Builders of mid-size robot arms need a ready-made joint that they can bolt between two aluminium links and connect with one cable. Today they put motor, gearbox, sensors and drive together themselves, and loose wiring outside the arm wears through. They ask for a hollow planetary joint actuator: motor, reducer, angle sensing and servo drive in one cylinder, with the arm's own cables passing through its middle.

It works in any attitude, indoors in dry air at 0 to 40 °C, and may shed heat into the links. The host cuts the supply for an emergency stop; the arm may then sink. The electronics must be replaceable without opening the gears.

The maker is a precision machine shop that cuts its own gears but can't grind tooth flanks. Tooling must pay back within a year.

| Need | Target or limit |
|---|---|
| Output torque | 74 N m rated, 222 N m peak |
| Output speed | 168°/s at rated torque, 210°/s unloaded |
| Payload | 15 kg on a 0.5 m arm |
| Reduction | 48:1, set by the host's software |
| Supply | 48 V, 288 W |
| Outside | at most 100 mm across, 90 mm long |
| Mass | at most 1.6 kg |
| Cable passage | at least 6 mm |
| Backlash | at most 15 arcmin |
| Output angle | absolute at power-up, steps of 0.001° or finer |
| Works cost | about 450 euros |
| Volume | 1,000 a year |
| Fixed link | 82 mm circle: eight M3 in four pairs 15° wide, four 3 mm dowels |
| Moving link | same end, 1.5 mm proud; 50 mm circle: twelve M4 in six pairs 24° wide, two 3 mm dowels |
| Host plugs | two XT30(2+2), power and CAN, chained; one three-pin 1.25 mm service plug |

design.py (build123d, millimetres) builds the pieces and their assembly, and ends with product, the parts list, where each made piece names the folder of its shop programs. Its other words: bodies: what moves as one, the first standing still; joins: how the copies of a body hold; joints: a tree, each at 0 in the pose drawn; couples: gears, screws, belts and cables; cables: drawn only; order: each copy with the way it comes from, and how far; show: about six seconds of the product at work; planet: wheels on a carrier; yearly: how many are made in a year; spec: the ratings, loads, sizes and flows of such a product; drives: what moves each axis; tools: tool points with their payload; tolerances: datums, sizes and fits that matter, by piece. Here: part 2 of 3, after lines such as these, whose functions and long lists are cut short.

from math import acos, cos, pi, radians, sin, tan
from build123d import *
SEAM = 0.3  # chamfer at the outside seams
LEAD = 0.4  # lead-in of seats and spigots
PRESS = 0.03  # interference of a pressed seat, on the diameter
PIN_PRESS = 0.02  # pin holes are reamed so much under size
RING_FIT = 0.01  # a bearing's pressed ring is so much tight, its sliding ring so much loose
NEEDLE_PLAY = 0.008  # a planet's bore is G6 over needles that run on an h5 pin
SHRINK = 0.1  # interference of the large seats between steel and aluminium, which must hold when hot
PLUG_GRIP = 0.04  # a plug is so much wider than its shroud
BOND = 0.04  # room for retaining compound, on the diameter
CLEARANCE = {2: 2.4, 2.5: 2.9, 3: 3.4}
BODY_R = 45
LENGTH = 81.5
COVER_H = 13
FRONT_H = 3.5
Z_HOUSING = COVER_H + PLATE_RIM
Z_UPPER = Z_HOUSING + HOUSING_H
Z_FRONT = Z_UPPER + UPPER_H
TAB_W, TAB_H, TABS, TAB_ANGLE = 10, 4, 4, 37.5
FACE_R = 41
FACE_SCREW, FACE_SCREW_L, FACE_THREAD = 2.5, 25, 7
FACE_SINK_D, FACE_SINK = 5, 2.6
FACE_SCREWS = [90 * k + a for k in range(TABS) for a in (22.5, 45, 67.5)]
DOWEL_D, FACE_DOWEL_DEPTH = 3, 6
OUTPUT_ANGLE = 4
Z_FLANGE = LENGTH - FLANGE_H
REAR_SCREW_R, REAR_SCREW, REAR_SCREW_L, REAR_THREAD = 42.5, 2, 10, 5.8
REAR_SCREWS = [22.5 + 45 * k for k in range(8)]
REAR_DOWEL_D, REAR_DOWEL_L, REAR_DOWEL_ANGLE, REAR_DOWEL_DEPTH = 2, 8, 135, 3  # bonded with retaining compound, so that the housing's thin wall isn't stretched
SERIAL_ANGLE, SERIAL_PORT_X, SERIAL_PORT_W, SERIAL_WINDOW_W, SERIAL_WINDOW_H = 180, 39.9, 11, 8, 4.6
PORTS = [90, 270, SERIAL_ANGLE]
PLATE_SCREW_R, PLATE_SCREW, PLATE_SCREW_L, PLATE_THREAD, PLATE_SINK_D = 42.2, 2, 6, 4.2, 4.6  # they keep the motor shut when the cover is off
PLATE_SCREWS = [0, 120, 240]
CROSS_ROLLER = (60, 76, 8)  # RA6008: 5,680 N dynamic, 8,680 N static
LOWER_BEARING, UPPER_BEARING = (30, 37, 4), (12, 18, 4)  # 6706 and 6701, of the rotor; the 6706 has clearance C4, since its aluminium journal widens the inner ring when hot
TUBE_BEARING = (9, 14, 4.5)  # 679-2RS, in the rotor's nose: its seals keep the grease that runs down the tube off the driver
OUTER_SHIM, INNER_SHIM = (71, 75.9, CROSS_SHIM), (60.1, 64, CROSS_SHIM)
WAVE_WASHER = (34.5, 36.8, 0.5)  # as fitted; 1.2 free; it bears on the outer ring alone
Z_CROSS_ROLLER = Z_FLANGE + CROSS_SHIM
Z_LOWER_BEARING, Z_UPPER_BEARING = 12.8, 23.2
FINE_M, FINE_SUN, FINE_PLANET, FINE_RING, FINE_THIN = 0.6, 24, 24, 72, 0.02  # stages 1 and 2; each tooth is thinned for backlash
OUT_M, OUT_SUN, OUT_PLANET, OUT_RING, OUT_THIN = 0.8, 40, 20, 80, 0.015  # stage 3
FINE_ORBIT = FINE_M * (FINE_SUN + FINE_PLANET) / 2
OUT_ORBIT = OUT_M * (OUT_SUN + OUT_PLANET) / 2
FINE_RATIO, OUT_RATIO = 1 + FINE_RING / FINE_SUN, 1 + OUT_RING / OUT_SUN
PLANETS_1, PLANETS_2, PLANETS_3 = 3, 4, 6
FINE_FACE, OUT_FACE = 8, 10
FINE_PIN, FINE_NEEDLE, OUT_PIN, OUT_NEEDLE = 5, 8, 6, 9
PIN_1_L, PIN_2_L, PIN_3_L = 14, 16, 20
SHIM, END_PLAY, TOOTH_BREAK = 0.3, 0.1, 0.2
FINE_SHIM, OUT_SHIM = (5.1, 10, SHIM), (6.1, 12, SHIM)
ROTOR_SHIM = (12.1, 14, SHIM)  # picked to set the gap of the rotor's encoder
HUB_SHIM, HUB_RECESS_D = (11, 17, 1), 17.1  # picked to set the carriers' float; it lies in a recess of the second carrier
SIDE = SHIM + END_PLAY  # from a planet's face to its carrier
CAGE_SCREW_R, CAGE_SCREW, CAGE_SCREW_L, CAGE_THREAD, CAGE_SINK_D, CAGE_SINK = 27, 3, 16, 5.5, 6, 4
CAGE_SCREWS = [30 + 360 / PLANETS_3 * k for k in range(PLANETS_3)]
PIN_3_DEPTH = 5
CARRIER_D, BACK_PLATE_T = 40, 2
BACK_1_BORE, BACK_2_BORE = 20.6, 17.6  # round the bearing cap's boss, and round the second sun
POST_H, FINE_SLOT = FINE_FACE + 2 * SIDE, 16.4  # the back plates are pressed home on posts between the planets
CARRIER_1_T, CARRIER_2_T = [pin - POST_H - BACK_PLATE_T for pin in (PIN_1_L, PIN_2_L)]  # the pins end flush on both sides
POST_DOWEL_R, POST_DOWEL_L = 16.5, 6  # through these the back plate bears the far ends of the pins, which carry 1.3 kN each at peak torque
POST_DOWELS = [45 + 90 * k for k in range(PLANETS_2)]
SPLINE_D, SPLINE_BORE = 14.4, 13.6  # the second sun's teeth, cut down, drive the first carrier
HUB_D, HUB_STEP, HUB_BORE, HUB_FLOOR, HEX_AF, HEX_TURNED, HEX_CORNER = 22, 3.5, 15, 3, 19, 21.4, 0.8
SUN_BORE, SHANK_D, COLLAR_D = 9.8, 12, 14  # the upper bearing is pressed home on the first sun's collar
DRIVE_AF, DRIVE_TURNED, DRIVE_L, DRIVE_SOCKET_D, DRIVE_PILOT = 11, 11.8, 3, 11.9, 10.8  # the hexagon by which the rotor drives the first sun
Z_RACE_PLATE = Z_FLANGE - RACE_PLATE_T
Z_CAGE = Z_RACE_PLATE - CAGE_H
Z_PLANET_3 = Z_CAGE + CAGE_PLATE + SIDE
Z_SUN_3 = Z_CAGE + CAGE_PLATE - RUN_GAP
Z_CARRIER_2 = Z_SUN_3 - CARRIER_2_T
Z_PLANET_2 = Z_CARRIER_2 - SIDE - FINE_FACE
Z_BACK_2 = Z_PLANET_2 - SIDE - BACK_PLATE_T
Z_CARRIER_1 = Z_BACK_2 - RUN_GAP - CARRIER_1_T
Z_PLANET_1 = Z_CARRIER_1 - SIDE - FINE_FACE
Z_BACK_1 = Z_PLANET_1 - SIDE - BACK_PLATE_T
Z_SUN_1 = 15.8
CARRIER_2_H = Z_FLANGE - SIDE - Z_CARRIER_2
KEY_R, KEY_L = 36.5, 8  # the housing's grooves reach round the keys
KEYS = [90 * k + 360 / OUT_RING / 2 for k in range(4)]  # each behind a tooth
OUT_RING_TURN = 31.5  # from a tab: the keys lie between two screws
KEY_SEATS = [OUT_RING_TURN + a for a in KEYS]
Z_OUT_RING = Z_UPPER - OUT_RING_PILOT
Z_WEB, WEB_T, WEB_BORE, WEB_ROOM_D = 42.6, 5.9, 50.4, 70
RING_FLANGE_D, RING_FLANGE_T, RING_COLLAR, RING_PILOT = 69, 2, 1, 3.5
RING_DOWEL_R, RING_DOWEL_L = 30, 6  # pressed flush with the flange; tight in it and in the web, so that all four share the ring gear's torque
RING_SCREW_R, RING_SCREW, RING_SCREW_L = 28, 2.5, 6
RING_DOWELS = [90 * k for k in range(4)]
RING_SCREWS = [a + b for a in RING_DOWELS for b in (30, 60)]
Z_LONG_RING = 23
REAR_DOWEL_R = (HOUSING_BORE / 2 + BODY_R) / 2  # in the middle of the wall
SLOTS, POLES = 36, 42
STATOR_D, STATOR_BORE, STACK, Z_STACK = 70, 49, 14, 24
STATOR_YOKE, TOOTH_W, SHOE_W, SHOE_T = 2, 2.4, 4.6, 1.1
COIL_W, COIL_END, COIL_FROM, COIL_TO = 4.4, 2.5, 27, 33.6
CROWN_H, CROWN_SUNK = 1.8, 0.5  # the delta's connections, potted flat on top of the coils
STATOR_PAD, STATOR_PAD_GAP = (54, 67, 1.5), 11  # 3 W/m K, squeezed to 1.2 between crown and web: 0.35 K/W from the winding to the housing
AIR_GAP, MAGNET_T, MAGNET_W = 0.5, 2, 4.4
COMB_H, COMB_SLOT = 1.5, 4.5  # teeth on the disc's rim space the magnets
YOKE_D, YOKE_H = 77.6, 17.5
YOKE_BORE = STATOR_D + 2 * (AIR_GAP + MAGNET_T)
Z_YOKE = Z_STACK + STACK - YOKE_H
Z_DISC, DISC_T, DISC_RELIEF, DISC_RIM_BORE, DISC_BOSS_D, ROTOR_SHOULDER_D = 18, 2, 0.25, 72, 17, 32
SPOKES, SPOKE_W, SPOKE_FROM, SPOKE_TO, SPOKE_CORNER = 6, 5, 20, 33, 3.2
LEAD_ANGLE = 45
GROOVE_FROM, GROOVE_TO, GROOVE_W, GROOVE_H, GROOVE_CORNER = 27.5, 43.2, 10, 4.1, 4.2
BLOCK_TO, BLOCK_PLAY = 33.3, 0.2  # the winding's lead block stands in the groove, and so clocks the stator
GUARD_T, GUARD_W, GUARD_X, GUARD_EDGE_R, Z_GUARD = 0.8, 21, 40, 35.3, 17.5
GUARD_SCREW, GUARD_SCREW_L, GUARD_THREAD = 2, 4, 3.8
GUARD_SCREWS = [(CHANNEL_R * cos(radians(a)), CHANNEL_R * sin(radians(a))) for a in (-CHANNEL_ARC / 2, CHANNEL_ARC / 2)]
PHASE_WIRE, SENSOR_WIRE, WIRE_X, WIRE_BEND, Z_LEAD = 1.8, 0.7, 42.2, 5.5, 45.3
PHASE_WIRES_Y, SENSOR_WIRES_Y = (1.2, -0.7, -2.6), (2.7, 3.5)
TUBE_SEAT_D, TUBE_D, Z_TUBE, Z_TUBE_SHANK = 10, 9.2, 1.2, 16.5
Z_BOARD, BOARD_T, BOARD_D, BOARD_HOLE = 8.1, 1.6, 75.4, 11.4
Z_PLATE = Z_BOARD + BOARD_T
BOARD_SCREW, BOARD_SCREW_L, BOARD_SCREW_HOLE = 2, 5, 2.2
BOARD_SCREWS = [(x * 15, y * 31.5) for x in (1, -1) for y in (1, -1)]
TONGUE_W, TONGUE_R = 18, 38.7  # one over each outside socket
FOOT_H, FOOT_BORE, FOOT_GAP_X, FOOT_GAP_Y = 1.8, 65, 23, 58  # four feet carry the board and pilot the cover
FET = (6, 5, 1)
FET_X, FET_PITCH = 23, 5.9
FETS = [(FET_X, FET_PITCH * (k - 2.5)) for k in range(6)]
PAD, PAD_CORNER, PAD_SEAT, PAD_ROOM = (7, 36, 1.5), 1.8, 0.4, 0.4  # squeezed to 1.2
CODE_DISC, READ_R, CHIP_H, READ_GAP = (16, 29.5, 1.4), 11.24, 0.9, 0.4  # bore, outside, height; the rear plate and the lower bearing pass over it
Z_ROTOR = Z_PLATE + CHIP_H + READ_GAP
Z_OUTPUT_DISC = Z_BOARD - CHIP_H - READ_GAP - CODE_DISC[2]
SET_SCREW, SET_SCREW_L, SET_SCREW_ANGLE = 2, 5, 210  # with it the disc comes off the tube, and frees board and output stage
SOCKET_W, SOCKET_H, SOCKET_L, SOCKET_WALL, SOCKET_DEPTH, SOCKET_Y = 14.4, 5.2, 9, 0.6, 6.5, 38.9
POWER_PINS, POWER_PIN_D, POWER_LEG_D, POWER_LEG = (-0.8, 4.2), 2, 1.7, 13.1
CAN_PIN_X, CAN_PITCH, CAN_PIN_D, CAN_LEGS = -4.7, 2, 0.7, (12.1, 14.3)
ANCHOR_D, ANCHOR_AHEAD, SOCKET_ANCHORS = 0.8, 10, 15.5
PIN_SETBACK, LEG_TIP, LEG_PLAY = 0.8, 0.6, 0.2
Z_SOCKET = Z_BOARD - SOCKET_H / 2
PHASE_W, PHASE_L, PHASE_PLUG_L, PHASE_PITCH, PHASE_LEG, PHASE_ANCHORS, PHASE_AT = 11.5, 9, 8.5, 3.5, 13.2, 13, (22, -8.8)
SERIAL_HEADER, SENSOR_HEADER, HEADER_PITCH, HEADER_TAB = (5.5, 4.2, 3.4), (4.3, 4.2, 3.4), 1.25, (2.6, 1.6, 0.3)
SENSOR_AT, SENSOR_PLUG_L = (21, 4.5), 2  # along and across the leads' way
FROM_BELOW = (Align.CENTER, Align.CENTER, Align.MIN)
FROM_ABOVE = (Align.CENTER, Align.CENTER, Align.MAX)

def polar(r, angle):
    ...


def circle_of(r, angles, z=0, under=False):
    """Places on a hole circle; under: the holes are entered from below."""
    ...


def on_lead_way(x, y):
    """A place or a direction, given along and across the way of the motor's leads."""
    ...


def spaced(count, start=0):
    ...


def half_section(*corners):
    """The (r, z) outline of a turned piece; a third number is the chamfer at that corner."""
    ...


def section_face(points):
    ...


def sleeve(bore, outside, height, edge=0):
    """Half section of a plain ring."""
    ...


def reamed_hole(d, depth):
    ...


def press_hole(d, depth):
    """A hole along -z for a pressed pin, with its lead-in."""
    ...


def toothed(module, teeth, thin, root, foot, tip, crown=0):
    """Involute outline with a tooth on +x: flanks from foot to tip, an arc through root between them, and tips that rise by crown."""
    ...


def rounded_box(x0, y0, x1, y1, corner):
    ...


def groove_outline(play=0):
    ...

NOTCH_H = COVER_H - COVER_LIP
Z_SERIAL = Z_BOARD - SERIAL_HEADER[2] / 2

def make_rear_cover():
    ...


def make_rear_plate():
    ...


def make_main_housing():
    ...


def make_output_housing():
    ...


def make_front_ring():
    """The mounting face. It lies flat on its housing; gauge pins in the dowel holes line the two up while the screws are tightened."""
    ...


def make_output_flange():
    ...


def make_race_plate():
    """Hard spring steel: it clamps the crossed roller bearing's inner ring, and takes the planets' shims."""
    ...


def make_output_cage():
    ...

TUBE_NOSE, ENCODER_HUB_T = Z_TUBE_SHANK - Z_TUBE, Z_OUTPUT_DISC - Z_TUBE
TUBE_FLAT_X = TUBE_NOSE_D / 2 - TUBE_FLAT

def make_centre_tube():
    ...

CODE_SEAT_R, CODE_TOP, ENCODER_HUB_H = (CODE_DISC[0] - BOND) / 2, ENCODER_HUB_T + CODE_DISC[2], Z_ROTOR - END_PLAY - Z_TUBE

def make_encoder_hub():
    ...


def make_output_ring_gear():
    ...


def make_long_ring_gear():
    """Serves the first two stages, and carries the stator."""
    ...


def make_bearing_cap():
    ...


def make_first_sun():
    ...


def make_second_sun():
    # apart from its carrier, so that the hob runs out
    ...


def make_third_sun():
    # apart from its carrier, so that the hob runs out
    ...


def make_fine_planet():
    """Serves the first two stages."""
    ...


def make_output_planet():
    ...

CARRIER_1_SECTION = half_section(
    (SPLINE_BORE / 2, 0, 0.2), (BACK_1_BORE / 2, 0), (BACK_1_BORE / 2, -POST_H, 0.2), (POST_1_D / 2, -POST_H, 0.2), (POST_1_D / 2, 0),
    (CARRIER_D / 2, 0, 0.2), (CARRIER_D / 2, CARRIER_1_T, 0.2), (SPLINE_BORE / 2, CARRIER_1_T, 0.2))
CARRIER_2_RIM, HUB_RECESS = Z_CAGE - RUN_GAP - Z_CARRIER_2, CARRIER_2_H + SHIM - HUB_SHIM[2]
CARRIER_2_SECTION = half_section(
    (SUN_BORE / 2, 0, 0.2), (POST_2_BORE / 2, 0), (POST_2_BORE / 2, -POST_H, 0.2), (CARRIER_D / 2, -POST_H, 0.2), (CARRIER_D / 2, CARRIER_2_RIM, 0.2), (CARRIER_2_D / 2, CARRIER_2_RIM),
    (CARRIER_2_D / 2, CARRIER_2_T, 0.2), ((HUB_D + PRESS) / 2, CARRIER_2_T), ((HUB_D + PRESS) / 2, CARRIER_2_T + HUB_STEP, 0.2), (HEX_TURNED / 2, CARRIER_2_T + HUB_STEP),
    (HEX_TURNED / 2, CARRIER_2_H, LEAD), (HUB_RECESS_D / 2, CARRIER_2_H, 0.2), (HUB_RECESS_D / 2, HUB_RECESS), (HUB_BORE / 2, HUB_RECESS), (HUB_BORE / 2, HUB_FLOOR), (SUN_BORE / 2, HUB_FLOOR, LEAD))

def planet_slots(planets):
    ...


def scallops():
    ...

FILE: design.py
def make_first_carrier():
    with BuildPart() as carrier:
        revolve(section_face(CARRIER_1_SECTION), Axis.Z)
        extrude(scallops(), amount=CARRIER_1_T, dir=(0, 0, 1), mode=Mode.SUBTRACT)
        extrude(planet_slots(PLANETS_1), amount=POST_H, dir=(0, 0, -1), mode=Mode.SUBTRACT)
        extrude(toothed(FINE_M, FINE_SUN, FINE_THIN, SPLINE_BORE / 2 - 0.02, SPLINE_BORE / 2 - 0.02, SPLINE_D / 2), amount=CARRIER_1_T, mode=Mode.SUBTRACT)
        with Locations(*circle_of(FINE_ORBIT, spaced(PLANETS_1), under=True)):
            add(press_hole(FINE_PIN, CARRIER_1_T), mode=Mode.SUBTRACT)
    return carrier.part


def make_second_carrier():
    with BuildPart() as carrier:
        revolve(section_face(CARRIER_2_SECTION), Axis.Z)
        extrude(planet_slots(PLANETS_2), amount=POST_H, dir=(0, 0, -1), mode=Mode.SUBTRACT)
        with BuildSketch(Plane.XY.offset(CARRIER_2_T + HUB_STEP)):
            Circle(HUB_D)
            RegularPolygon((HEX_AF + PRESS) / 2, 6, major_radius=False, mode=Mode.SUBTRACT)
        extrude(amount=CARRIER_2_H, mode=Mode.SUBTRACT)
        with Locations(*circle_of(FINE_ORBIT, spaced(PLANETS_2), under=True)):
            add(press_hole(FINE_PIN, CARRIER_2_T), mode=Mode.SUBTRACT)
        with Locations(*circle_of(POST_DOWEL_R, POST_DOWELS, -POST_H, under=True)):
            add(reamed_hole(DOWEL_D - PIN_PRESS, POST_DOWEL_L - BACK_PLATE_T), mode=Mode.SUBTRACT)
    return carrier.part


def back_plate_outline(bore, scalloped=False):
    with BuildSketch() as outline:
        Circle(CARRIER_D / 2)
        Circle(bore / 2, mode=Mode.SUBTRACT)
        if scalloped:
            add(scallops(), mode=Mode.SUBTRACT)
    return outline.sketch


def make_first_back_plate():
    with BuildPart() as plate:
        extrude(back_plate_outline(BACK_1_BORE, scalloped=True), amount=BACK_PLATE_T)
        with Locations(*circle_of(FINE_ORBIT, spaced(PLANETS_1), BACK_PLATE_T)):
            add(press_hole(FINE_PIN, BACK_PLATE_T), mode=Mode.SUBTRACT)
    return plate.part


def make_second_back_plate():
    with BuildPart() as plate:
        extrude(back_plate_outline(BACK_2_BORE), amount=BACK_PLATE_T)
        with Locations(*circle_of(FINE_ORBIT, spaced(PLANETS_2), BACK_PLATE_T)):
            add(press_hole(FINE_PIN, BACK_PLATE_T), mode=Mode.SUBTRACT)
        with Locations(*circle_of(POST_DOWEL_R, POST_DOWELS, BACK_PLATE_T)):
            add(press_hole(DOWEL_D, BACK_PLATE_T), mode=Mode.SUBTRACT)
    return plate.part


# ---------------------------------------------------------------- rotor; z = 0 at the disc's nose
DISC_SHOULDER = Z_LOWER_BEARING + LOWER_BEARING[2] - Z_ROTOR
DISC_UNDER, DISC_BOSS, DISC_FLANGE, DISC_RIM = [z - Z_ROTOR for z in (Z_DISC, Z_UPPER_BEARING - SHIM, Z_YOKE, Z_STACK)]
DISC_TOP, DISC_H = DISC_UNDER + DISC_T, DISC_RIM + COMB_H
JOURNAL_R, DISC_SEAT_R, NOSE_SEAT_R = (LOWER_BEARING[0] + RING_FIT) / 2, (SHANK_D + RING_FIT - PRESS) / 2, (TUBE_BEARING[1] + BOND / 2) / 2
DISC_SOCKET, NOSE_SEAT = Z_SUN_1 + DRIVE_L - SHIM - Z_ROTOR, TUBE_BEARING[2]
DISC_SECTION = half_section(
    (NOSE_SEAT_R, 0, SEAM), (CODE_SEAT_R, 0, 0.2), (CODE_SEAT_R, CODE_DISC[2]), (JOURNAL_R, CODE_DISC[2], LEAD), (JOURNAL_R, DISC_SHOULDER),
    (ROTOR_SHOULDER_D / 2, DISC_SHOULDER), (ROTOR_SHOULDER_D / 2 + DISC_RELIEF, DISC_SHOULDER + DISC_RELIEF), (LOWER_BEARING[1] / 2, DISC_SHOULDER + DISC_RELIEF),
    (LOWER_BEARING[1] / 2 + 1, DISC_UNDER), (YOKE_D / 2, DISC_UNDER, LEAD), (YOKE_D / 2, DISC_FLANGE),
    ((YOKE_BORE + SHRINK) / 2, DISC_FLANGE), ((YOKE_BORE + SHRINK) / 2, DISC_H, SEAM), (DISC_RIM_BORE / 2, DISC_H), (DISC_RIM_BORE / 2, DISC_BOSS),
    (DISC_SEAT_R, DISC_BOSS, SEAM), (DISC_SEAT_R, DISC_SOCKET), (DRIVE_PILOT / 2, DISC_SOCKET), (DRIVE_PILOT / 2, NOSE_SEAT + DISC_RELIEF),
    (NOSE_SEAT_R - 0.8, NOSE_SEAT + DISC_RELIEF), (NOSE_SEAT_R - 0.8, NOSE_SEAT), (NOSE_SEAT_R, NOSE_SEAT))


def spoke_window():
    """One window between two spokes, about +x."""
    with BuildSketch() as window:
        Polygon((0, 0), polar(BODY_R, -180 / SPOKES), polar(BODY_R, 180 / SPOKES), align=None)
        Circle(SPOKE_TO, mode=Mode.INTERSECT)
        Circle(SPOKE_FROM, mode=Mode.SUBTRACT)
        for side in (1, -1):
            Rectangle(2 * BODY_R, SPOKE_W, rotation=side * 180 / SPOKES, mode=Mode.SUBTRACT)
        fillet(window.vertices(), SPOKE_CORNER)
    return window.sketch


def drive_socket():
    with BuildSketch() as socket:
        RegularPolygon(DRIVE_AF / 2, 6, major_radius=False)
        Circle(DRIVE_SOCKET_D / 2, mode=Mode.INTERSECT)
    return socket.sketch


def make_rotor_disc():
    with BuildPart() as disc:
        revolve(section_face(DISC_SECTION), Axis.Z)
        with BuildSketch(Plane.XY.offset(DISC_TOP)):
            Circle(DISC_RIM_BORE / 2)
            Circle(DISC_BOSS_D / 2, mode=Mode.SUBTRACT)
        extrude(amount=DISC_H, mode=Mode.SUBTRACT)
        with BuildSketch(Plane.XY.offset(DISC_RIM)):
            with PolarLocations(YOKE_BORE / 2, POLES):
                Rectangle(2 * MAGNET_T, COMB_SLOT)
        extrude(amount=COMB_H, mode=Mode.SUBTRACT)
        with BuildSketch():
            add(drive_socket())
            with PolarLocations(0, SPOKES):
                add(spoke_window())
        extrude(amount=DISC_H, mode=Mode.SUBTRACT)
    return disc.part


YOKE_SECTION = sleeve(YOKE_BORE, YOKE_D, YOKE_H, SEAM)


def make_rotor_yoke():
    with BuildPart() as yoke:
        revolve(section_face(YOKE_SECTION), Axis.Z)
    return yoke.part


# ---------------------------------------------------------------- round the winding; the leads' way is along +x
GUARD_H = Z_WEB - Z_GUARD


def make_lead_guard():
    """An angle of sheet between the leads and the rotor; z = 0 under the leg that is screwed to the web."""
    with BuildPart() as guard:
        with BuildSketch(Plane.XZ):
            inner, foot = GUARD_EDGE_R - 3, GUARD_T - GUARD_H
            Polygon((inner, 0), (GUARD_X, 0), (GUARD_X, foot), (GUARD_X + GUARD_T, foot), (GUARD_X + GUARD_T, GUARD_T), (inner, GUARD_T), align=None)
        extrude(amount=GUARD_W / 2, both=True)
        across = guard.edges().filter_by(Axis.Y)
        inside, outside = (across.sort_by_distance((GUARD_X + t, 0, t))[0] for t in (0, GUARD_T))
        fillet(inside, GUARD_T)
        fillet(outside, 2 * GUARD_T)
        Hole(GUARD_EDGE_R)
        with Locations(*GUARD_SCREWS):
            Hole(CLEARANCE[GUARD_SCREW] / 2)
    return guard.part


def stator_pad_outline():
    with BuildSketch() as outline:
        Circle(STATOR_PAD[1] / 2)
        Circle(STATOR_PAD[0] / 2, mode=Mode.SUBTRACT)
        Rectangle(BODY_R, STATOR_PAD_GAP, align=(Align.MIN, Align.CENTER), mode=Mode.SUBTRACT)
        fillet([v for v in outline.vertices() if v.X > 0 and abs(v.Y) > 1], PAD_CORNER)
    return outline.sketch


def make_stator_pad():
    with BuildPart() as pad:
        extrude(stator_pad_outline(), amount=STATOR_PAD[2])
    return pad.part


# ---------------------------------------------------------------- driver
def behind_socket(x, depth, angle):
    """A place on the board, so far behind the mouth of the CAN socket that looks along angle (0: toward -y)."""
    at = Vector(x, depth - SOCKET_Y).rotate(Axis.Z, angle)
    return at.X, at.Y


SOCKET_ANGLES = (0, 180)
POWER_HOLES = [[behind_socket(x, POWER_LEG, a) for x in POWER_PINS] for a in SOCKET_ANGLES]
CAN_HOLES = [[behind_socket(CAN_PIN_X, depth, a) for depth in CAN_LEGS] for a in SOCKET_ANGLES]
ANCHOR_HOLES = [[behind_socket(side * SOCKET_ANCHORS / 2, POWER_LEG - ANCHOR_AHEAD, a) for side in (-1, 1)] for a in SOCKET_ANGLES]
PHASE_HOLES = [(PHASE_AT[0] + PHASE_PITCH * k, PHASE_AT[1] - PHASE_LEG) for k in (-1, 0, 1)]
PHASE_ANCHOR_HOLES = [(PHASE_AT[0] + side * PHASE_ANCHORS / 2, PHASE_AT[1] - PHASE_LEG + ANCHOR_AHEAD) for side in (-1, 1)]


def board_outline():
    with BuildSketch() as outline:
        Circle(BOARD_D / 2)
        for angle in PORTS:
            add(rounded_box(BOARD_D / 4, -TONGUE_W / 2, TONGUE_R, TONGUE_W / 2, 1), rotation=angle)
        Circle(BOARD_HOLE / 2, mode=Mode.SUBTRACT)
    return outline.sketch


def make_driver_board():
    with BuildPart() as board:
        extrude(board_outline(), amount=BOARD_T)
        with Locations(*BOARD_SCREWS):
            Hole(BOARD_SCREW_HOLE / 2)
        with Locations(*POWER_HOLES[0], *POWER_HOLES[1], *PHASE_HOLES):
            Hole((POWER_LEG_D + LEG_PLAY) / 2)
        with Locations(*CAN_HOLES[0], *CAN_HOLES[1]):
            Hole((CAN_PIN_D + LEG_PLAY) / 2)
        with Locations(*ANCHOR_HOLES[0], *ANCHOR_HOLES[1], *PHASE_ANCHOR_HOLES):
            Hole((ANCHOR_D + LEG_PLAY) / 2)
    return board.part


def make_thermal_pad():
    with BuildPart() as pad:
        with BuildSketch():
            RectangleRounded(PAD[0], PAD[1], PAD_CORNER)
        extrude(amount=PAD[2])
    return pad.part


# ---------------------------------------------------------------- bought parts
def make_ring(bore, outside, height, edge=0):
    """Shim washers and code discs; needle cages and the wave washer, without needles and waves"""
    with BuildPart() as ring:
        revolve(section_face(sleeve(bore, outside, height, edge)), Axis.Z)
    return ring.part


def make_needle_cage(pin, outside, width):
    return make_ring(pin + NEEDLE_PLAY, outside + NEEDLE_PLAY, width, 0.2)


def make_inner_ring(bearing):
    bore, outside, width = bearing
    with BuildPart() as ring:
        r = (bore + (outside - bore) / 3) / 2
        revolve(section_face(half_section((bore / 2, 0, 0.2), (r, 0), (r, width), (bore / 2, width, 0.2))), Axis.Z)
    return ring.part


def make_outer_ring(bearing):
    """With the rolling elements and seals, which stand back from its faces."""
    bore, outside, width = bearing
    third, back = (outside - bore) / 6, 0.3
    seal, race = bore / 2 + third + 0.05, outside / 2 - third
    with BuildPart() as ring:
        revolve(section_face(half_section((seal, back), (race, back), (race, 0), (outside / 2, 0, 0.2), (outside / 2, width, 0.2), (race, width), (race, width - back), (seal, width - back))), Axis.Z)
    return ring.part


def make_dowel(d, length):
    with BuildPart() as pin:
        Cylinder(d / 2, length, align=FROM_BELOW)
        chamfer(pin.edges().filter_by(GeomType.CIRCLE), min(d / 10, 0.3))
    return pin.part


SCREW_HEADS = {2: (3.8, 1.5), 2.5: (4.5, 2), 3: (5.5, 2.5)}  # ISO 4762: head, key


def make_cap_screw(d, length):
    head, key = SCREW_HEADS[d]
    with BuildPart() as screw:
        revolve(section_face(half_section((0, -length), (d / 2, -length, 0.12 * d), (d / 2, 0), (head / 2, 0), (head / 2, d, d / 10), (0, d))), Axis.Z)
        with BuildSketch(Plane.XY.offset(d)):
            RegularPolygon(key / 2, 6, major_radius=False)
        extrude(amount=-0.55 * d, mode=Mode.SUBTRACT)
    return screw.part


SUNK_HEAD_D, SUNK_KEY, SET_KEY = 4.48, 1.3, 0.9  # ISO 10642 and ISO 4026, M2


def make_sunk_screw(d, length):
    with BuildPart() as screw:
        revolve(section_face(half_section((0, -length), (d / 2, -length, 0.12 * d), (d / 2, (d - SUNK_HEAD_D) / 2), (SUNK_HEAD_D / 2, 0), (0, 0))), Axis.Z)
        with BuildSketch():
            RegularPolygon(SUNK_KEY / 2, 6, major_radius=False)
        extrude(amount=-0.44 * d, mode=Mode.SUBTRACT)
    return screw.part


def make_set_screw(d, length):
    with BuildPart() as screw:
        revolve(section_face(half_section((0, -length), (d / 2, -length, 0.12 * d), (d / 2, 0), (0, 0))), Axis.Z)
        with BuildSketch():
            RegularPolygon(SET_KEY / 2, 6, major_radius=False)
        extrude(amount=-d, mode=Mode.SUBTRACT)
    return screw.part


def make_stator_core():
    with BuildPart() as core:
        with BuildSketch():
            Circle(STATOR_BORE / 2 + STATOR_YOKE)
            with PolarLocations(STATOR_D / 2, SLOTS):
                Rectangle((STATOR_D - STATOR_BORE) / 2 - 1, TOOTH_W, align=(Align.MAX, Align.CENTER))
            with PolarLocations(STATOR_D / 2 - SHOE_T, SLOTS):
                Rectangle(2 * SHOE_T, SHOE_W, align=(Align.MIN, Align.CENTER))
            Circle(STATOR_D / 2, mode=Mode.INTERSECT)
            Circle(STATOR_BORE / 2, mode=Mode.SUBTRACT)
        extrude(amount=STACK)
    return core.part


CROWN = STACK + COIL_END - CROWN_SUNK
CROWN_TOP, BLOCK_TOP = CROWN + CROWN_H, Z_WEB + GROOVE_H - BLOCK_PLAY - Z_STACK
THERMISTOR = (2.4, 1.8, 4.4)  # it stands on the crown, in the lead block
THERMISTOR_AT = (BLOCK_TO - THERMISTOR[0] / 2, sum(SENSOR_WIRES_Y) / 2, CROWN_TOP)


def make_stator_winding():
    with BuildPart() as coil:
        with BuildSketch(Plane.YZ.offset(COIL_FROM)):
            with Locations((0, STACK / 2)):
                RectangleRounded(COIL_W, STACK + 2 * COIL_END, COIL_W / 2 - 0.4)
                Rectangle(TOOTH_W, STACK, mode=Mode.SUBTRACT)
        extrude(amount=COIL_TO - COIL_FROM)
    with BuildPart() as winding:
        with Locations((0, 0, CROWN)):
            add(make_ring(2 * COIL_FROM - 0.4, 2 * COIL_TO + 0.4, CROWN_H))
        with BuildSketch(Plane.XY.offset(CROWN_TOP)):
            add(groove_outline(BLOCK_PLAY))
            Rectangle(2 * BLOCK_TO, GROOVE_W, mode=Mode.INTERSECT)
        extrude(amount=BLOCK_TOP - CROWN_TOP)
        with PolarLocations(0, SLOTS):
            add(coil.part)
        with Locations(THERMISTOR_AT):
            Box(*THERMISTOR, align=FROM_BELOW, mode=Mode.SUBTRACT)
    return winding.part


def make_block(sizes):
    """MOSFETs and the thermistor."""
    with BuildPart() as block:
        Box(*sizes, align=FROM_BELOW)
    return block.part


def make_rotor_magnet():
    with BuildPart() as magnet:
        with BuildSketch():
            Circle((YOKE_BORE - BOND) / 2)
            Circle(STATOR_D / 2 + AIR_GAP, mode=Mode.SUBTRACT)
            Rectangle(BODY_R, MAGNET_W, align=(Align.MIN, Align.CENTER), mode=Mode.INTERSECT)
        extrude(amount=STACK)
    return magnet.part


LEG_L = SOCKET_H / 2 + BOARD_T + LEG_TIP


def make_anchors(span):
    """Two ears across x, each with a leg through the board."""
    with BuildPart() as anchors:
        with GridLocations(span - ANCHOR_D, 0, 2, 1):
            Box(2 * ANCHOR_D + 0.2, 2 * ANCHOR_D, SOCKET_H / 2, align=FROM_BELOW)
        with GridLocations(span, 0, 2, 1):
            Cylinder(ANCHOR_D / 2, LEG_L, align=FROM_BELOW)
    return anchors.part


def make_contact(d, leg_d, z, depth):
    """A pin that looks toward -y at height z, and its leg, which turns up through the board at that depth."""
    with BuildPart() as contact:
        with BuildSketch(Plane.XZ.offset(-PIN_SETBACK)):
            with Locations((0, z)):
                Circle(d / 2)
        extrude(amount=PIN_SETBACK - depth - leg_d)
        chamfer(contact.edges().sort_by(Axis.Y)[0], d / 5)
        with Locations((0, depth, z)):
            Cylinder(leg_d / 2 - 0.02, LEG_L - z, align=FROM_BELOW)
    return contact.part


def make_power_contact():
    with BuildPart() as contact:
        add(make_contact(POWER_PIN_D, POWER_LEG_D, 0, POWER_LEG))
        with Locations((0, PIN_SETBACK, 0)):
            for turn in (45, -45):
                Box(2 * POWER_PIN_D, SOCKET_DEPTH, 0.25, rotation=(0, turn, 0), mode=Mode.SUBTRACT)
    return contact.part


def make_can_high_contact():
    return make_contact(CAN_PIN_D, CAN_PIN_D, CAN_PITCH / 2, CAN_LEGS[0])


def make_can_low_contact():
    return make_contact(CAN_PIN_D, CAN_PIN_D, -CAN_PITCH / 2, CAN_LEGS[1])


def make_can_socket():
    """The origin is the middle of its mouth, which looks toward -y."""
    with BuildPart() as socket:
        with BuildSketch(Plane.XZ):
            Rectangle(SOCKET_W, SOCKET_H)
            with Locations(*[(x, 0) for x in POWER_PINS]):
                Circle(POWER_PIN_D / 2, mode=Mode.SUBTRACT)
            with Locations((CAN_PIN_X, 0)), GridLocations(0, CAN_PITCH, 1, 2):
                Circle(CAN_PIN_D / 2, mode=Mode.SUBTRACT)
        extrude(amount=-SOCKET_L)
        with Locations((0, POWER_LEG - ANCHOR_AHEAD, 0)):
            add(make_anchors(SOCKET_ANCHORS))
        with BuildSketch(Plane.XZ):
            Rectangle(SOCKET_W - 2 * SOCKET_WALL, SOCKET_H - 2 * SOCKET_WALL)
            with Locations(((CAN_PIN_X + POWER_PINS[0]) / 2 - SOCKET_WALL / 2, 0)):
                Rectangle(SOCKET_WALL, SOCKET_H, mode=Mode.SUBTRACT)
        extrude(amount=-SOCKET_DEPTH, mode=Mode.SUBTRACT)
    return socket.part


def keyed_mouth(width, height):
    """Inside of a header's shroud, on the YZ plane: two cut corners let the plug in one way only."""
    with BuildSketch(Plane.YZ) as mouth:
        Rectangle(width - 2 * SOCKET_WALL, height - 2 * SOCKET_WALL)
        chamfer(mouth.vertices().group_by(Axis.Y)[0], height / 6)
    return mouth.sketch


def make_shroud(width, depth, height):
    """The origin is the middle of its mouth, which looks toward +x."""
    with BuildPart() as shroud:
        Box(depth, width, height, align=(Align.MAX, Align.CENTER, Align.CENTER))
        extrude(keyed_mouth(width, height), amount=0.6 * depth, dir=(-1, 0, 0), mode=Mode.SUBTRACT)
    return shroud.part


def make_header(width, depth, height):
    with BuildPart() as header:
        add(make_shroud(width, depth, height))
        with Locations((-depth / 2, 0, height / 2)), GridLocations(0, width + HEADER_TAB[1], 1, 2):
            Box(*HEADER_TAB, align=FROM_ABOVE)
    return header.part


def make_plug(width, depth, height, grip):
    with BuildPart() as plug:
        Box(grip, width, height - 0.4, align=(Align.MIN, Align.CENTER, Align.CENTER))
        extrude(keyed_mouth(width + PLUG_GRIP, height), amount=0.6 * depth, dir=(-1, 0, 0))
    return plug.part


def make_phase_socket():
    with BuildPart() as socket:
        add(make_shroud(PHASE_W, PHASE_L, SOCKET_H))
        with Locations(Location((ANCHOR_AHEAD - PHASE_LEG, 0, 0), (0, 0, 90))):
            add(make_anchors(PHASE_ANCHORS))
        with Locations((-PHASE_L, 0, 0)), GridLocations(0, PHASE_PITCH, 1, 3):
            Box(PHASE_LEG - PHASE_L + POWER_LEG_D / 2 + 0.2, POWER_PIN_D, POWER_PIN_D, align=(Align.MAX, Align.CENTER, Align.CENTER))
        with Locations((-PHASE_LEG, 0, 0)), GridLocations(0, PHASE_PITCH, 1, 3):
            Cylinder(POWER_LEG_D / 2, LEG_L, align=FROM_BELOW)
    return socket.part


# ---------------------------------------------------------------- how the gears stand
def sun_angle(carrier, ring_turn, sun, ring):
    return ring_turn + 180 / sun + (carrier - ring_turn) * (1 + ring / sun)


def planet_places(carrier, ring_turn, planet, ring, orbit, count, z):
    return [Location((*polar(orbit, a), z), (0, 0, ring_turn + (a - ring_turn) * (1 - ring / planet))) for a in spaced(count, carrier)]


def level(z, angle=0):
    return Location((0, 0, z), (0, 0, angle))


OUT_RING_ANGLE = TAB_ANGLE + OUT_RING_TURN
CARRIER_2_ANGLE = sun_angle(OUTPUT_ANGLE, OUT_RING_ANGLE, OUT_SUN, OUT_RING) % 360
CARRIER_1_ANGLE = sun_angle(CARRIER_2_ANGLE, 0, FINE_SUN, FINE_RING) % 360
ROTOR_ANGLE = sun_angle(CARRIER_1_ANGLE, 0, FINE_SUN, FINE_RING) % 360
PLACES_1 = planet_places(CARRIER_1_ANGLE, 0, FINE_PLANET, FINE_RING, FINE_ORBIT, PLANETS_1, Z_PLANET_1)
PLACES_2 = planet_places(CARRIER_2_ANGLE, 0, FINE_PLANET, FINE_RING, FINE_ORBIT, PLANETS_2, Z_PLANET_2)
PLACES_3 = planet_places(OUTPUT_ANGLE, OUT_RING_ANGLE, OUT_PLANET, OUT_RING, OUT_ORBIT, PLANETS_3, Z_PLANET_3)
SOCKET_PLACES = [Rot(0, 0, a) * Pos(0, -SOCKET_Y, Z_SOCKET) for a in SOCKET_ANGLES]

if __name__ == "__main__":
    fine_planet, output_planet = make_fine_planet(), make_output_planet()
    fine_needles, output_needles = make_needle_cage(FINE_PIN, FINE_NEEDLE, FINE_FACE), make_needle_cage(OUT_PIN, OUT_NEEDLE, OUT_FACE)
    first_pin, second_pin, output_pin = make_dowel(FINE_PIN, PIN_1_L), make_dowel(FINE_PIN, PIN_2_L), make_dowel(OUT_PIN, PIN_3_L)
    fine_shim, output_shim, code_disc = make_ring(*FINE_SHIM), make_ring(*OUT_SHIM), make_ring(*CODE_DISC)
    magnet, post_dowel = make_rotor_magnet(), make_dowel(DOWEL_D, POST_DOWEL_L)
    plate_screw, guard_screw = make_sunk_screw(PLATE_SCREW, PLATE_SCREW_L), make_cap_screw(GUARD_SCREW, GUARD_SCREW_L)
    face_screw, ring_screw = make_cap_screw(FACE_SCREW, FACE_SCREW_L), make_cap_screw(RING_SCREW, RING_SCREW_L)
    cage_screw, cover_screw = make_cap_screw(CAGE_SCREW, CAGE_SCREW_L), make_cap_screw(REAR_SCREW, REAR_SCREW_L)
    board_screw, ring_dowel, ring_key = make_cap_screw(BOARD_SCREW, BOARD_SCREW_L), make_dowel(DOWEL_D, RING_DOWEL_L), make_dowel(DOWEL_D, KEY_L)
    can_socket, power_contact, mosfet = make_can_socket(), make_power_contact(), make_block(FET)
    can_high, can_low = make_can_high_contact(), make_can_low_contact()
    at_output, at_tabs, at_stator, at_guard = level(0, OUTPUT_ANGLE), level(0, TAB_ANGLE), level(Z_STACK, LEAD_ANGLE), level(Z_WEB - GUARD_T, LEAD_ANGLE)
    at_tube, at_phases, at_sensor = level(Z_TUBE, SET_SCREW_ANGLE), Location((*PHASE_AT, Z_SOCKET), (0, 0, 90)), level(Z_SERIAL, LEAD_ANGLE) * Pos(*SENSOR_AT, 0)
    assembly = Compound(children=[
        level(Z_HOUSING) * make_main_housing(),  # Main housing-1
        level(Z_UPPER, TAB_ANGLE) * make_output_housing(),  # Output housing-1
        level(Z_FRONT, TAB_ANGLE) * make_front_ring(),  # Front ring-1
        level(Z_PLATE) * make_rear_plate(),  # Rear plate-1
        level(0) * make_rear_cover(),  # Rear cover-1
        *[at_tabs * place * face_screw for place in circle_of(FACE_R, FACE_SCREWS, Z_FRONT + FRONT_H - FACE_SINK)],  # Face screw
        *[place * cover_screw for place in circle_of(REAR_SCREW_R, REAR_SCREWS, NOTCH_H, under=True)],  # Cover screw
        *[place * plate_screw for place in circle_of(PLATE_SCREW_R, PLATE_SCREWS, COVER_H + (PLATE_SINK_D - SUNK_HEAD_D) / 2, under=True)],  # Plate screw

        Pos(*polar(REAR_DOWEL_R, REAR_DOWEL_ANGLE), Z_HOUSING + REAR_DOWEL_DEPTH - REAR_DOWEL_L) * make_dowel(REAR_DOWEL_D, REAR_DOWEL_L),  # Rear dowel-1
        level(Z_OUT_RING, OUT_RING_ANGLE) * make_output_ring_gear(),  # Output ring gear-1
        *[at_tabs * place * ring_key for place in circle_of(KEY_R, KEY_SEATS, Z_UPPER)],  # Ring key
        level(Z_LONG_RING) * make_long_ring_gear(),  # Long ring gear-1
        *[place * ring_dowel for place in circle_of(RING_DOWEL_R, RING_DOWELS, Z_WEB + WEB_T + RING_FLANGE_T - RING_DOWEL_L)],  # Ring dowel
        *[place * ring_screw for place in circle_of(RING_SCREW_R, RING_SCREWS, Z_WEB + WEB_T + RING_FLANGE_T)],  # Ring screw
        level(Z_LONG_RING) * make_bearing_cap(),  # Bearing cap-1
        at_stator * make_stator_core(),  # Stator core-1
        at_stator * make_stator_winding(),  # Stator winding-1
        at_stator * Pos(THERMISTOR_AT) * make_block(THERMISTOR),  # Thermistor-1
        level(Z_WEB + PAD_SEAT - STATOR_PAD[2], LEAD_ANGLE) * make_stator_pad(),  # Stator pad-1
        at_guard * make_lead_guard(),  # Lead guard-1
        *[at_guard * Location((x, y, 0), (180, 0, 0)) * guard_screw for x, y in GUARD_SCREWS],  # Guard screw
        level(Z_ROTOR, ROTOR_ANGLE) * make_rotor_disc(),  # Rotor disc-1
        level(Z_YOKE) * make_rotor_yoke(),  # Rotor yoke-1
        *[level(Z_STACK, a) * magnet for a in spaced(POLES, ROTOR_ANGLE)],  # Rotor magnet
        level(Z_SUN_1, ROTOR_ANGLE) * make_first_sun(),  # First sun-1
        level(Z_LOWER_BEARING) * make_inner_ring(LOWER_BEARING),  # Lower bearing inner ring-1
        level(Z_LOWER_BEARING) * make_outer_ring(LOWER_BEARING),  # Lower bearing outer ring-1
        level(Z_UPPER_BEARING - SHIM) * make_ring(*ROTOR_SHIM),  # Rotor shim-1
        level(Z_UPPER_BEARING) * make_inner_ring(UPPER_BEARING),  # Upper bearing inner ring-1
        level(Z_UPPER_BEARING) * make_outer_ring(UPPER_BEARING),  # Upper bearing outer ring-1
        level(Z_LOWER_BEARING - WAVE_WASHER[2]) * make_ring(*WAVE_WASHER),  # Wave washer-1
        *[level(z) * code_disc for z in (Z_ROTOR, Z_OUTPUT_DISC)],  # Code disc
        level(Z_CARRIER_1, CARRIER_1_ANGLE) * make_first_carrier(),  # First carrier-1
        level(Z_CARRIER_1, CARRIER_1_ANGLE) * make_second_sun(),  # Second sun-1
        level(Z_BACK_1, CARRIER_1_ANGLE) * make_first_back_plate(),  # First back plate-1
        *[place * Pos(0, 0, Z_BACK_1 - Z_PLANET_1) * first_pin for place in PLACES_1],  # First pin
        level(Z_CARRIER_2, CARRIER_2_ANGLE) * make_second_carrier(),  # Second carrier-1
        level(Z_SUN_3, CARRIER_2_ANGLE) * make_third_sun(),  # Third sun-1
        level(Z_BACK_2, CARRIER_2_ANGLE) * make_second_back_plate(),  # Second back plate-1
        *[level(Z_BACK_2, CARRIER_2_ANGLE) * place * post_dowel for place in circle_of(POST_DOWEL_R, POST_DOWELS)],  # Post dowel
        *[place * Pos(0, 0, Z_BACK_2 - Z_PLANET_2) * second_pin for place in PLACES_2],  # Second pin
        *[place * fine_needles for place in PLACES_1 + PLACES_2],  # Fine needle bearing
        *[place * fine_planet for place in PLACES_1 + PLACES_2],  # Fine planet
        *[place * Pos(0, 0, z) * fine_shim for places in (PLACES_1, PLACES_2) for z in (-SIDE, FINE_FACE + END_PLAY) for place in places],  # Planet shim
        level(Z_CARRIER_2 + HUB_RECESS) * make_ring(*HUB_SHIM),  # Hub shim-1
        level(Z_FLANGE, OUTPUT_ANGLE) * make_output_flange(),  # Output flange-1
        level(Z_CROSS_ROLLER) * make_inner_ring(CROSS_ROLLER),  # Output bearing inner ring-1
        level(Z_CROSS_ROLLER) * make_outer_ring(CROSS_ROLLER),  # Output bearing outer ring-1
        level(Z_FLANGE) * make_ring(*INNER_SHIM),  # Inner shim-1
        level(Z_FLANGE) * make_ring(*OUTER_SHIM),  # Outer shim-1
        level(Z_RACE_PLATE, OUTPUT_ANGLE) * make_race_plate(),  # Race plate-1
        level(Z_CAGE, OUTPUT_ANGLE) * make_output_cage(),  # Output cage-1
        *[at_output * place * cage_screw for place in circle_of(CAGE_SCREW_R, CAGE_SCREWS, Z_CAGE + CAGE_SINK, under=True)],  # Cage screw
        *[place * Pos(0, 0, Z_FLANGE + PIN_3_DEPTH - PIN_3_L - Z_PLANET_3) * output_pin for place in PLACES_3],  # Output pin
        *[place * output_needles for place in PLACES_3],  # Output needle bearing
        *[place * output_planet for place in PLACES_3],  # Output planet
        *[place * Pos(0, 0, z) * output_shim for z in (-SIDE, OUT_FACE + END_PLAY) for place in PLACES_3],  # Output shim
        at_tube * make_centre_tube(),  # Centre tube-1
        at_tube * make_encoder_hub(),  # Encoder hub-1
        at_tube * Location((TUBE_FLAT_X + SET_SCREW_L, 0, ENCODER_HUB_T / 2), (0, 90, 0)) * make_set_screw(SET_SCREW, SET_SCREW_L),  # Set screw-1
        level(Z_ROTOR) * make_inner_ring(TUBE_BEARING),  # Tube bearing inner ring-1
        level(Z_ROTOR) * make_outer_ring(TUBE_BEARING),  # Tube bearing outer ring-1
        level(Z_BOARD) * make_driver_board(),  # Driver board-1
        *[Location((x, y, Z_BOARD), (180, 0, 0)) * board_screw for x, y in BOARD_SCREWS],  # Board screw
        *[Pos(x, y, Z_PLATE) * mosfet for x, y in FETS],  # MOSFET
        Pos(FET_X, 0, Z_PLATE + FOOT_H + PAD_SEAT - PAD[2]) * make_thermal_pad(),  # Thermal pad-1
        *[place * can_socket for place in SOCKET_PLACES],  # CAN socket
        *[place * Pos(x, 0, 0) * power_contact for place in SOCKET_PLACES for x in POWER_PINS],  # Power contact
        *[place * Pos(CAN_PIN_X, 0, 0) * can_high for place in SOCKET_PLACES],  # CAN high contact
        *[place * Pos(CAN_PIN_X, 0, 0) * can_low for place in SOCKET_PLACES],  # CAN low contact
        at_phases * make_phase_socket(),  # Phase socket-1
        at_phases * make_plug(PHASE_W, PHASE_L, SOCKET_H, PHASE_PLUG_L),  # Phase plug-1
        at_sensor * make_header(*SENSOR_HEADER),  # Thermistor header-1
        at_sensor * make_plug(*SENSOR_HEADER, SENSOR_PLUG_L),  # Thermistor plug-1
        level(Z_SERIAL, SERIAL_ANGLE) * Pos(SOCKET_Y, 0, 0) * make_header(*SERIAL_HEADER),  # Serial header-1
    ])


# ---------------------------------------------------------------- the product
def copies(name, last, first=1):
    return [f"{name}-{k}" for k in range(first, last + 1)]


def made(name, material, finish):
    return {name: {"folder": name.lower().replace(" ", "_"), "material": material, "finish": finish}}


def bought(name, what, finish, material, grams):
    return {name: {"bought": what, "finish": finish, "material": material, "grams": grams}}


def each(pieces, other, how):
    return [[piece, other, how] for piece in pieces]


def put(pieces, way, travel):
    return {"put": pieces, "from": way, "travel": travel}


def hinge(name, on, at=(0, 0, 0)):
    return {"name": name, "type": "hinge", "on": on, "moves": name, "at": list(at), "axis": [0, 0, 1]}


def way_point(x, y, z, along, rise=0):
    return ["frame", [*on_lead_way(x, y), z], [*on_lead_way(along, 0), rise]]


def motor_lead(y, z):
    """From the lead block along the groove, down behind the guard, through the rear plate, and in under the board at height z."""
    x = WIRE_X - WIRE_BEND
    return [way_point(BLOCK_TO, y, Z_LEAD, 1), way_point(x, y, Z_LEAD, 1), way_point(WIRE_X, y, Z_LEAD - WIRE_BEND, 0, -1), way_point(WIRE_X, y, z + WIRE_BEND, 0, -1), way_point(x, y, z, -1)]


def phase_lead(y, x_pin):
    """It turns off the leads' way toward -y, and runs straight to its plug."""
    turn, ahead = radians(90 - LEAD_ANGLE), [0, -1, 0]
    x = (x_pin + WIRE_BEND * (1 - cos(turn)) + y * cos(turn)) / sin(turn)
    return [*motor_lead(y, Z_SOCKET), way_point(x, y, Z_SOCKET, -1), ["frame", [x_pin, on_lead_way(x, y)[1] - WIRE_BEND * sin(turn), Z_SOCKET], ahead],
            ["frame", [x_pin, PHASE_AT[1] + PHASE_PLUG_L, Z_SOCKET], ahead]]


UP, DOWN = [0, 0, 1], [0, 0, -1]
AL_6061, AL_7075, GEAR_STEEL, ALLOY_STEEL = "aluminium 6061-T6", "aluminium 7075-T6", "case-hardening steel 16MnCr5", "alloy steel 42CrMo4"
DARK, BALL_STEEL = "#35363a anodised aluminium", "bearing steel 100Cr6"
STATOR = "wound stator 70 x 14, 36 slots, delta, 48 V 217 W, 41 rpm/V, class F, potted crown, with thermistor 10k B3950"
XT30 = "XT30PW(2+2)-M power and CAN socket, 15 A, 30 A peak"
STAGES = [("first", "Fine", 0, "first carrier", "rotor", "First sun-1", "Long ring gear-1", PLACES_1, FINE_RING / FINE_PLANET, FINE_RATIO),
          ("second", "Fine", PLANETS_1, "second carrier", "first carrier", "Second sun-1", "Long ring gear-1", PLACES_2, FINE_RING / FINE_PLANET, FINE_RATIO),
          ("output", "Output", 0, "output", "second carrier", "Third sun-1", "Output ring gear-1", PLACES_3, OUT_RING / OUT_PLANET, OUT_RATIO)]
SHIMS_1, SHIMS_2 = copies("Planet shim", 2 * PLANETS_1), copies("Planet shim", 2 * (PLANETS_1 + PLANETS_2), 2 * PLANETS_1 + 1)
SHIMS_3, MAGNETS = copies("Output shim", 2 * PLANETS_3), copies("Rotor magnet", POLES)
PINS_2, RING_PINS = [*copies("Second pin", PLANETS_2), *copies("Post dowel", PLANETS_2)], copies("Ring dowel", len(RING_DOWELS))


def planet_steps(pin, kind, count, shims, before=0):
    """With the carrier on its back: pins, shims, needles, planets, shims."""
    needles, planets = (copies(f"{kind} {what}", before + count, before + 1) for what in ("needle bearing", "planet"))
    return [put(copies(pin, count), DOWN, 25), put(shims[count:], DOWN, 20), put(needles, DOWN, 20), put(planets, DOWN, 20), put(shims[:count], DOWN, 10)]


product = {
    "name": "Hollow planetary joint actuator, 48:1",
    "yearly": 1000,
    "pieces": {
        **made("Main housing", AL_6061, DARK), **made("Output housing", AL_7075, DARK), **made("Front ring", AL_7075, DARK), **made("Rear plate", AL_6061, DARK),
        **made("Rear cover", AL_6061, "#b4b5b8 matt anodised aluminium"), **made("Output flange", AL_7075, DARK), **made("Output cage", AL_7075, "aluminium"),
        **made("Race plate", "spring steel", "steel"), **made("Centre tube", "stainless steel 303", "stainless steel"), **made("Encoder hub", AL_6061, "aluminium"),
        **made("Output ring gear", ALLOY_STEEL, "steel"), **made("Long ring gear", ALLOY_STEEL, "steel"), **made("Bearing cap", AL_6061, "aluminium"),
        **made("First sun", GEAR_STEEL, "steel"), **made("Second sun", GEAR_STEEL, "steel"), **made("Third sun", GEAR_STEEL, "steel"),
        **made("Fine planet", GEAR_STEEL, "steel"), **made("Output planet", GEAR_STEEL, "steel"),
        **made("First carrier", ALLOY_STEEL, "steel"), **made("Second carrier", ALLOY_STEEL, "steel"),
        **made("First back plate", "steel C45", "steel"), **made("Second back plate", "steel C45", "steel"),
        **made("Rotor disc", AL_7075, "aluminium"), **made("Rotor yoke", "mild steel S235", "blackened steel"),
        **made("Driver board", "FR4", "green"), **made("Thermal pad", "silicone", "#7f9fc6 rubber"),
        **made("Stator pad", "silicone", "#7f9fc6 rubber"), **made("Lead guard", "stainless steel 304", "stainless steel"),
        **bought("Stator core", STATOR, "dark grey steel", "silicon steel", 116), **bought("Stator winding", STATOR, "copper", "copper", 51),
        **bought("Thermistor", STATOR, "black plastic", "epoxy", 0.02),
        **bought("Rotor magnet", "arc magnet N45SH 14 x 4.4 x 2, nickel plated", "nickel", "NdFeB", 0.92),
        **bought("Code disc", "nonius code disc for iC-MU 29.5 x 16 x 1.4, bonded ferrite on steel, 32 and 31 pole pairs", "dark grey steel", "steel", 3.6),
        **bought("Output bearing inner ring", "crossed roller bearing RA6008UU 60x76x8", "steel", BALL_STEEL, 33),
        **bought("Output bearing outer ring", "crossed roller bearing RA6008UU 60x76x8", "blackened steel", BALL_STEEL, 57),
        **bought("Lower bearing inner ring", "ball bearing 6706-ZZ C4 30x37x4", "steel", BALL_STEEL, 3.2),
        **bought("Lower bearing outer ring", "ball bearing 6706-ZZ C4 30x37x4", "steel", BALL_STEEL, 5.1),
        **bought("Upper bearing inner ring", "ball bearing 6701-2RS 12x18x4", "steel", BALL_STEEL, 1.1),
        **bought("Upper bearing outer ring", "ball bearing 6701-2RS 12x18x4", "steel", BALL_STEEL, 1.9),
        **bought("Rotor shim", "shim washer 12x14x0.3", "steel", "spring steel", 0.09),
        **bought("Tube bearing inner ring", "ball bearing 679-2RS 9x14x4.5", "steel", BALL_STEEL, 0.7),
        **bought("Tube bearing outer ring", "ball bearing 679-2RS 9x14x4.5", "steel", BALL_STEEL, 1.2),
        **bought("Wave washer", "wave washer 34.5 x 36.8, 1.2 free, 25 N at 0.5", "blackened steel", "spring steel", 0.3),
        **bought("Fine needle bearing", "needle roller bearing K5x8x8-TV", "steel", BALL_STEEL, 0.7),
        **bought("Output needle bearing", "needle roller bearing K6x9x10-TV", "steel", BALL_STEEL, 1.1),
        **bought("First pin", "hardened bearing pin 5 h5 x 14, 60 HRC", "steel", BALL_STEEL, 2.2),
        **bought("Second pin", "hardened bearing pin 5 h5 x 16, 60 HRC", "steel", BALL_STEEL, 2.5),
        **bought("Output pin", "hardened bearing pin 6 h5 x 20, 60 HRC", "steel", BALL_STEEL, 4.4),
        **bought("Planet shim", "shim washer DIN 988 5x10x0.3", "steel", "spring steel", 0.14), **bought("Output shim", "shim washer DIN 988 6x12x0.3", "steel", "spring steel", 0.2),
        **bought("Hub shim", "shim washer DIN 988 11x17x1", "steel", "spring steel", 1),
        **bought("Inner shim", "shim washer 60x64x0.2", "steel", "spring steel", 0.6), **bought("Outer shim", "shim washer 71x76x0.2", "steel", "spring steel", 0.9),
        "Face screw": {"bought": "ISO4762 M2.5x25", "finish": "stainless steel"}, "Ring screw": {"bought": "ISO4762 M2.5x6"}, "Cage screw": {"bought": "ISO4762 M3x16"},
        "Cover screw": {"bought": "ISO4762 M2x10", "finish": "blackened steel"}, "Board screw": {"bought": "ISO4762 M2x5"},
        "Plate screw": {"bought": "ISO10642 M2x6"}, "Guard screw": {"bought": "ISO4762 M2x4"}, "Set screw": {"bought": "ISO4026 M2x5"},
        "Ring dowel": {"bought": "ISO2338 3x6"}, "Post dowel": {"bought": "ISO2338 3x6"}, "Ring key": {"bought": "ISO2338 3x8"}, "Rear dowel": {"bought": "ISO2338 2x8"},
        **bought("MOSFET", "MOSFET BSC040N10NS5, 100 V 100 A", "black plastic", "epoxy", 0.1),
        **bought("CAN socket", XT30, "black plastic", "PA6", 0.6), **bought("Power contact", XT30, "gold", "brass", 0.35),
        **bought("CAN high contact", XT30, "nickel", "brass", 0.05), **bought("CAN low contact", XT30, "nickel", "brass", 0.05),
        **bought("Phase socket", "MR30PW-M socket, 3 poles, 15 A, 30 A peak", "yellow plastic", "PA6", 1.6),
        **bought("Phase plug", "MR30-FB plug, 3 poles, 15 A, 30 A peak", "yellow plastic", "PA6", 1.5),
        **bought("Thermistor header", "right-angle header PicoBlade 53261-0271, 1.25 mm, 2 poles", "white plastic", "PA6", 0.1),
        **bought("Thermistor plug", "crimp plug 1.25 mm, 2 poles", "white plastic", "PA6", 0.05),
        **bought("Serial header", "right-angle header PicoBlade 53261-0371, 1.25 mm, 3 poles", "white plastic", "PA6", 0.1)},
    # shims and needle cages creep round freely, and are counted with the part next to them
    "bodies": {
        "frame": ["Main housing-1"],
        "output": ["Output flange-1", "Output bearing inner ring-1", "Inner shim-1", "Race plate-1", "Output cage-1", "Centre tube-1", "Encoder hub-1", "Set screw-1", "Code disc-2",
                   "Tube bearing inner ring-1", *copies("Cage screw", PLANETS_3), *copies("Output pin", PLANETS_3), *SHIMS_3],
        "second carrier": ["Second carrier-1", "Third sun-1", "Second back plate-1", "Hub shim-1", *PINS_2, *SHIMS_2],
        "first carrier": ["First carrier-1", "Second sun-1", "First back plate-1", *copies("First pin", PLANETS_1), *SHIMS_1],
        "rotor": ["Rotor disc-1", "Rotor yoke-1", "First sun-1", "Code disc-1", "Lower bearing inner ring-1", "Upper bearing inner ring-1", "Tube bearing outer ring-1", "Rotor shim-1", *MAGNETS],
        **{f"{stage} planet {k}": [f"{kind} planet-{before + k}", f"{kind} needle bearing-{before + k}"] for stage, kind, before, *_, places, _, _ in STAGES for k in range(1, len(places) + 1)}},
    # every screw is set with medium thread locker; gears and needles run in grease
    "joins": [
        ["Output ring gear-1", "Output housing-1", "press"], *each(copies("Ring key", len(KEYS)), "Output housing-1", "glue"),
        ["Bearing cap-1", "Long ring gear-1", "press"], ["Stator core-1", "Long ring gear-1", "glue"],
        *each(["Long ring gear-1", *RING_PINS], "Main housing-1", "press"), *each(RING_PINS, "Long ring gear-1", "press"), ["Rear dowel-1", "Main housing-1", "glue"],
        *each(["Rotor yoke-1", "First sun-1", "Lower bearing inner ring-1"], "Rotor disc-1", "press"),
        ["Upper bearing inner ring-1", "First sun-1", "press"], *each(MAGNETS, "Rotor yoke-1", "glue"),
        *each(["Code disc-1", "Tube bearing outer ring-1"], "Rotor disc-1", "glue"), ["Code disc-2", "Encoder hub-1", "glue"],
        *each(["Centre tube-1", "Output bearing inner ring-1"], "Output flange-1", "glue"),
        ["Second sun-1", "First carrier-1", "press"], ["Third sun-1", "Second carrier-1", "press"],
        *each(copies("First pin", PLANETS_1), "First carrier-1", "press"), *each(copies("First pin", PLANETS_1), "First back plate-1", "press"),
        *each(PINS_2, "Second carrier-1", "press"), *each(PINS_2, "Second back plate-1", "press"),
        *each(copies("Output pin", PLANETS_3), "Output flange-1", "press"), *each(copies("Output pin", PLANETS_3), "Output cage-1", "press"),
        *each([*copies("MOSFET", len(FETS)), *copies("CAN socket", 2), *copies("Power contact", 4), *copies("CAN high contact", 2), *copies("CAN low contact", 2),
               "Phase socket-1", "Thermistor header-1", "Serial header-1"], "Driver board-1", "solder"),
        ["Phase plug-1", "Phase socket-1", "press"], ["Thermistor plug-1", "Thermistor header-1", "press"]],  # plugs hold by their contacts' grip, and pull out by hand
    "joints": [
        hinge("output", "frame", (0, 0, Z_CROSS_ROLLER + CROSS_ROLLER[2] / 2)), hinge("second carrier", "frame", (0, 0, Z_CARRIER_2)),
        hinge("first carrier", "frame", (0, 0, Z_CARRIER_1)), hinge("rotor", "frame", (0, 0, Z_UPPER_BEARING)),
        *[hinge(f"{stage} planet {k}", carrier, tuple(place.position)) for stage, _, _, carrier, *_, places, _, _ in STAGES for k, place in enumerate(places, 1)]],
    "couples": [
        couple for stage, kind, before, carrier, driver, sun, ring, places, roll, ratio in STAGES[::-1] for couple in (
            *[{"follows": f"{stage} planet {k}", "drive": carrier, "ratio": -roll, "between": [f"{kind} planet-{before + k}", ring], "planet": True} for k in range(1, len(places) + 1)],
            {"follows": driver, "drive": carrier, "ratio": ratio, "between": [sun, f"{kind} planet-{before + 1}"], "planet": True})],
    "drives": [{"joint": "output", "by": ["Stator core-1", "Rotor yoke-1"], "rated": 74, "peak": 222, "speed": 210, "brake": False}],  # 210 degrees a second unloaded, 168 at rated torque
    "tools": [{"on": "Output flange-1", "at": [0, 0, LENGTH], "payload_kg": 15}],  # the joint is rated by torque; this is what 74 N m holds on an arm of 0.5 m
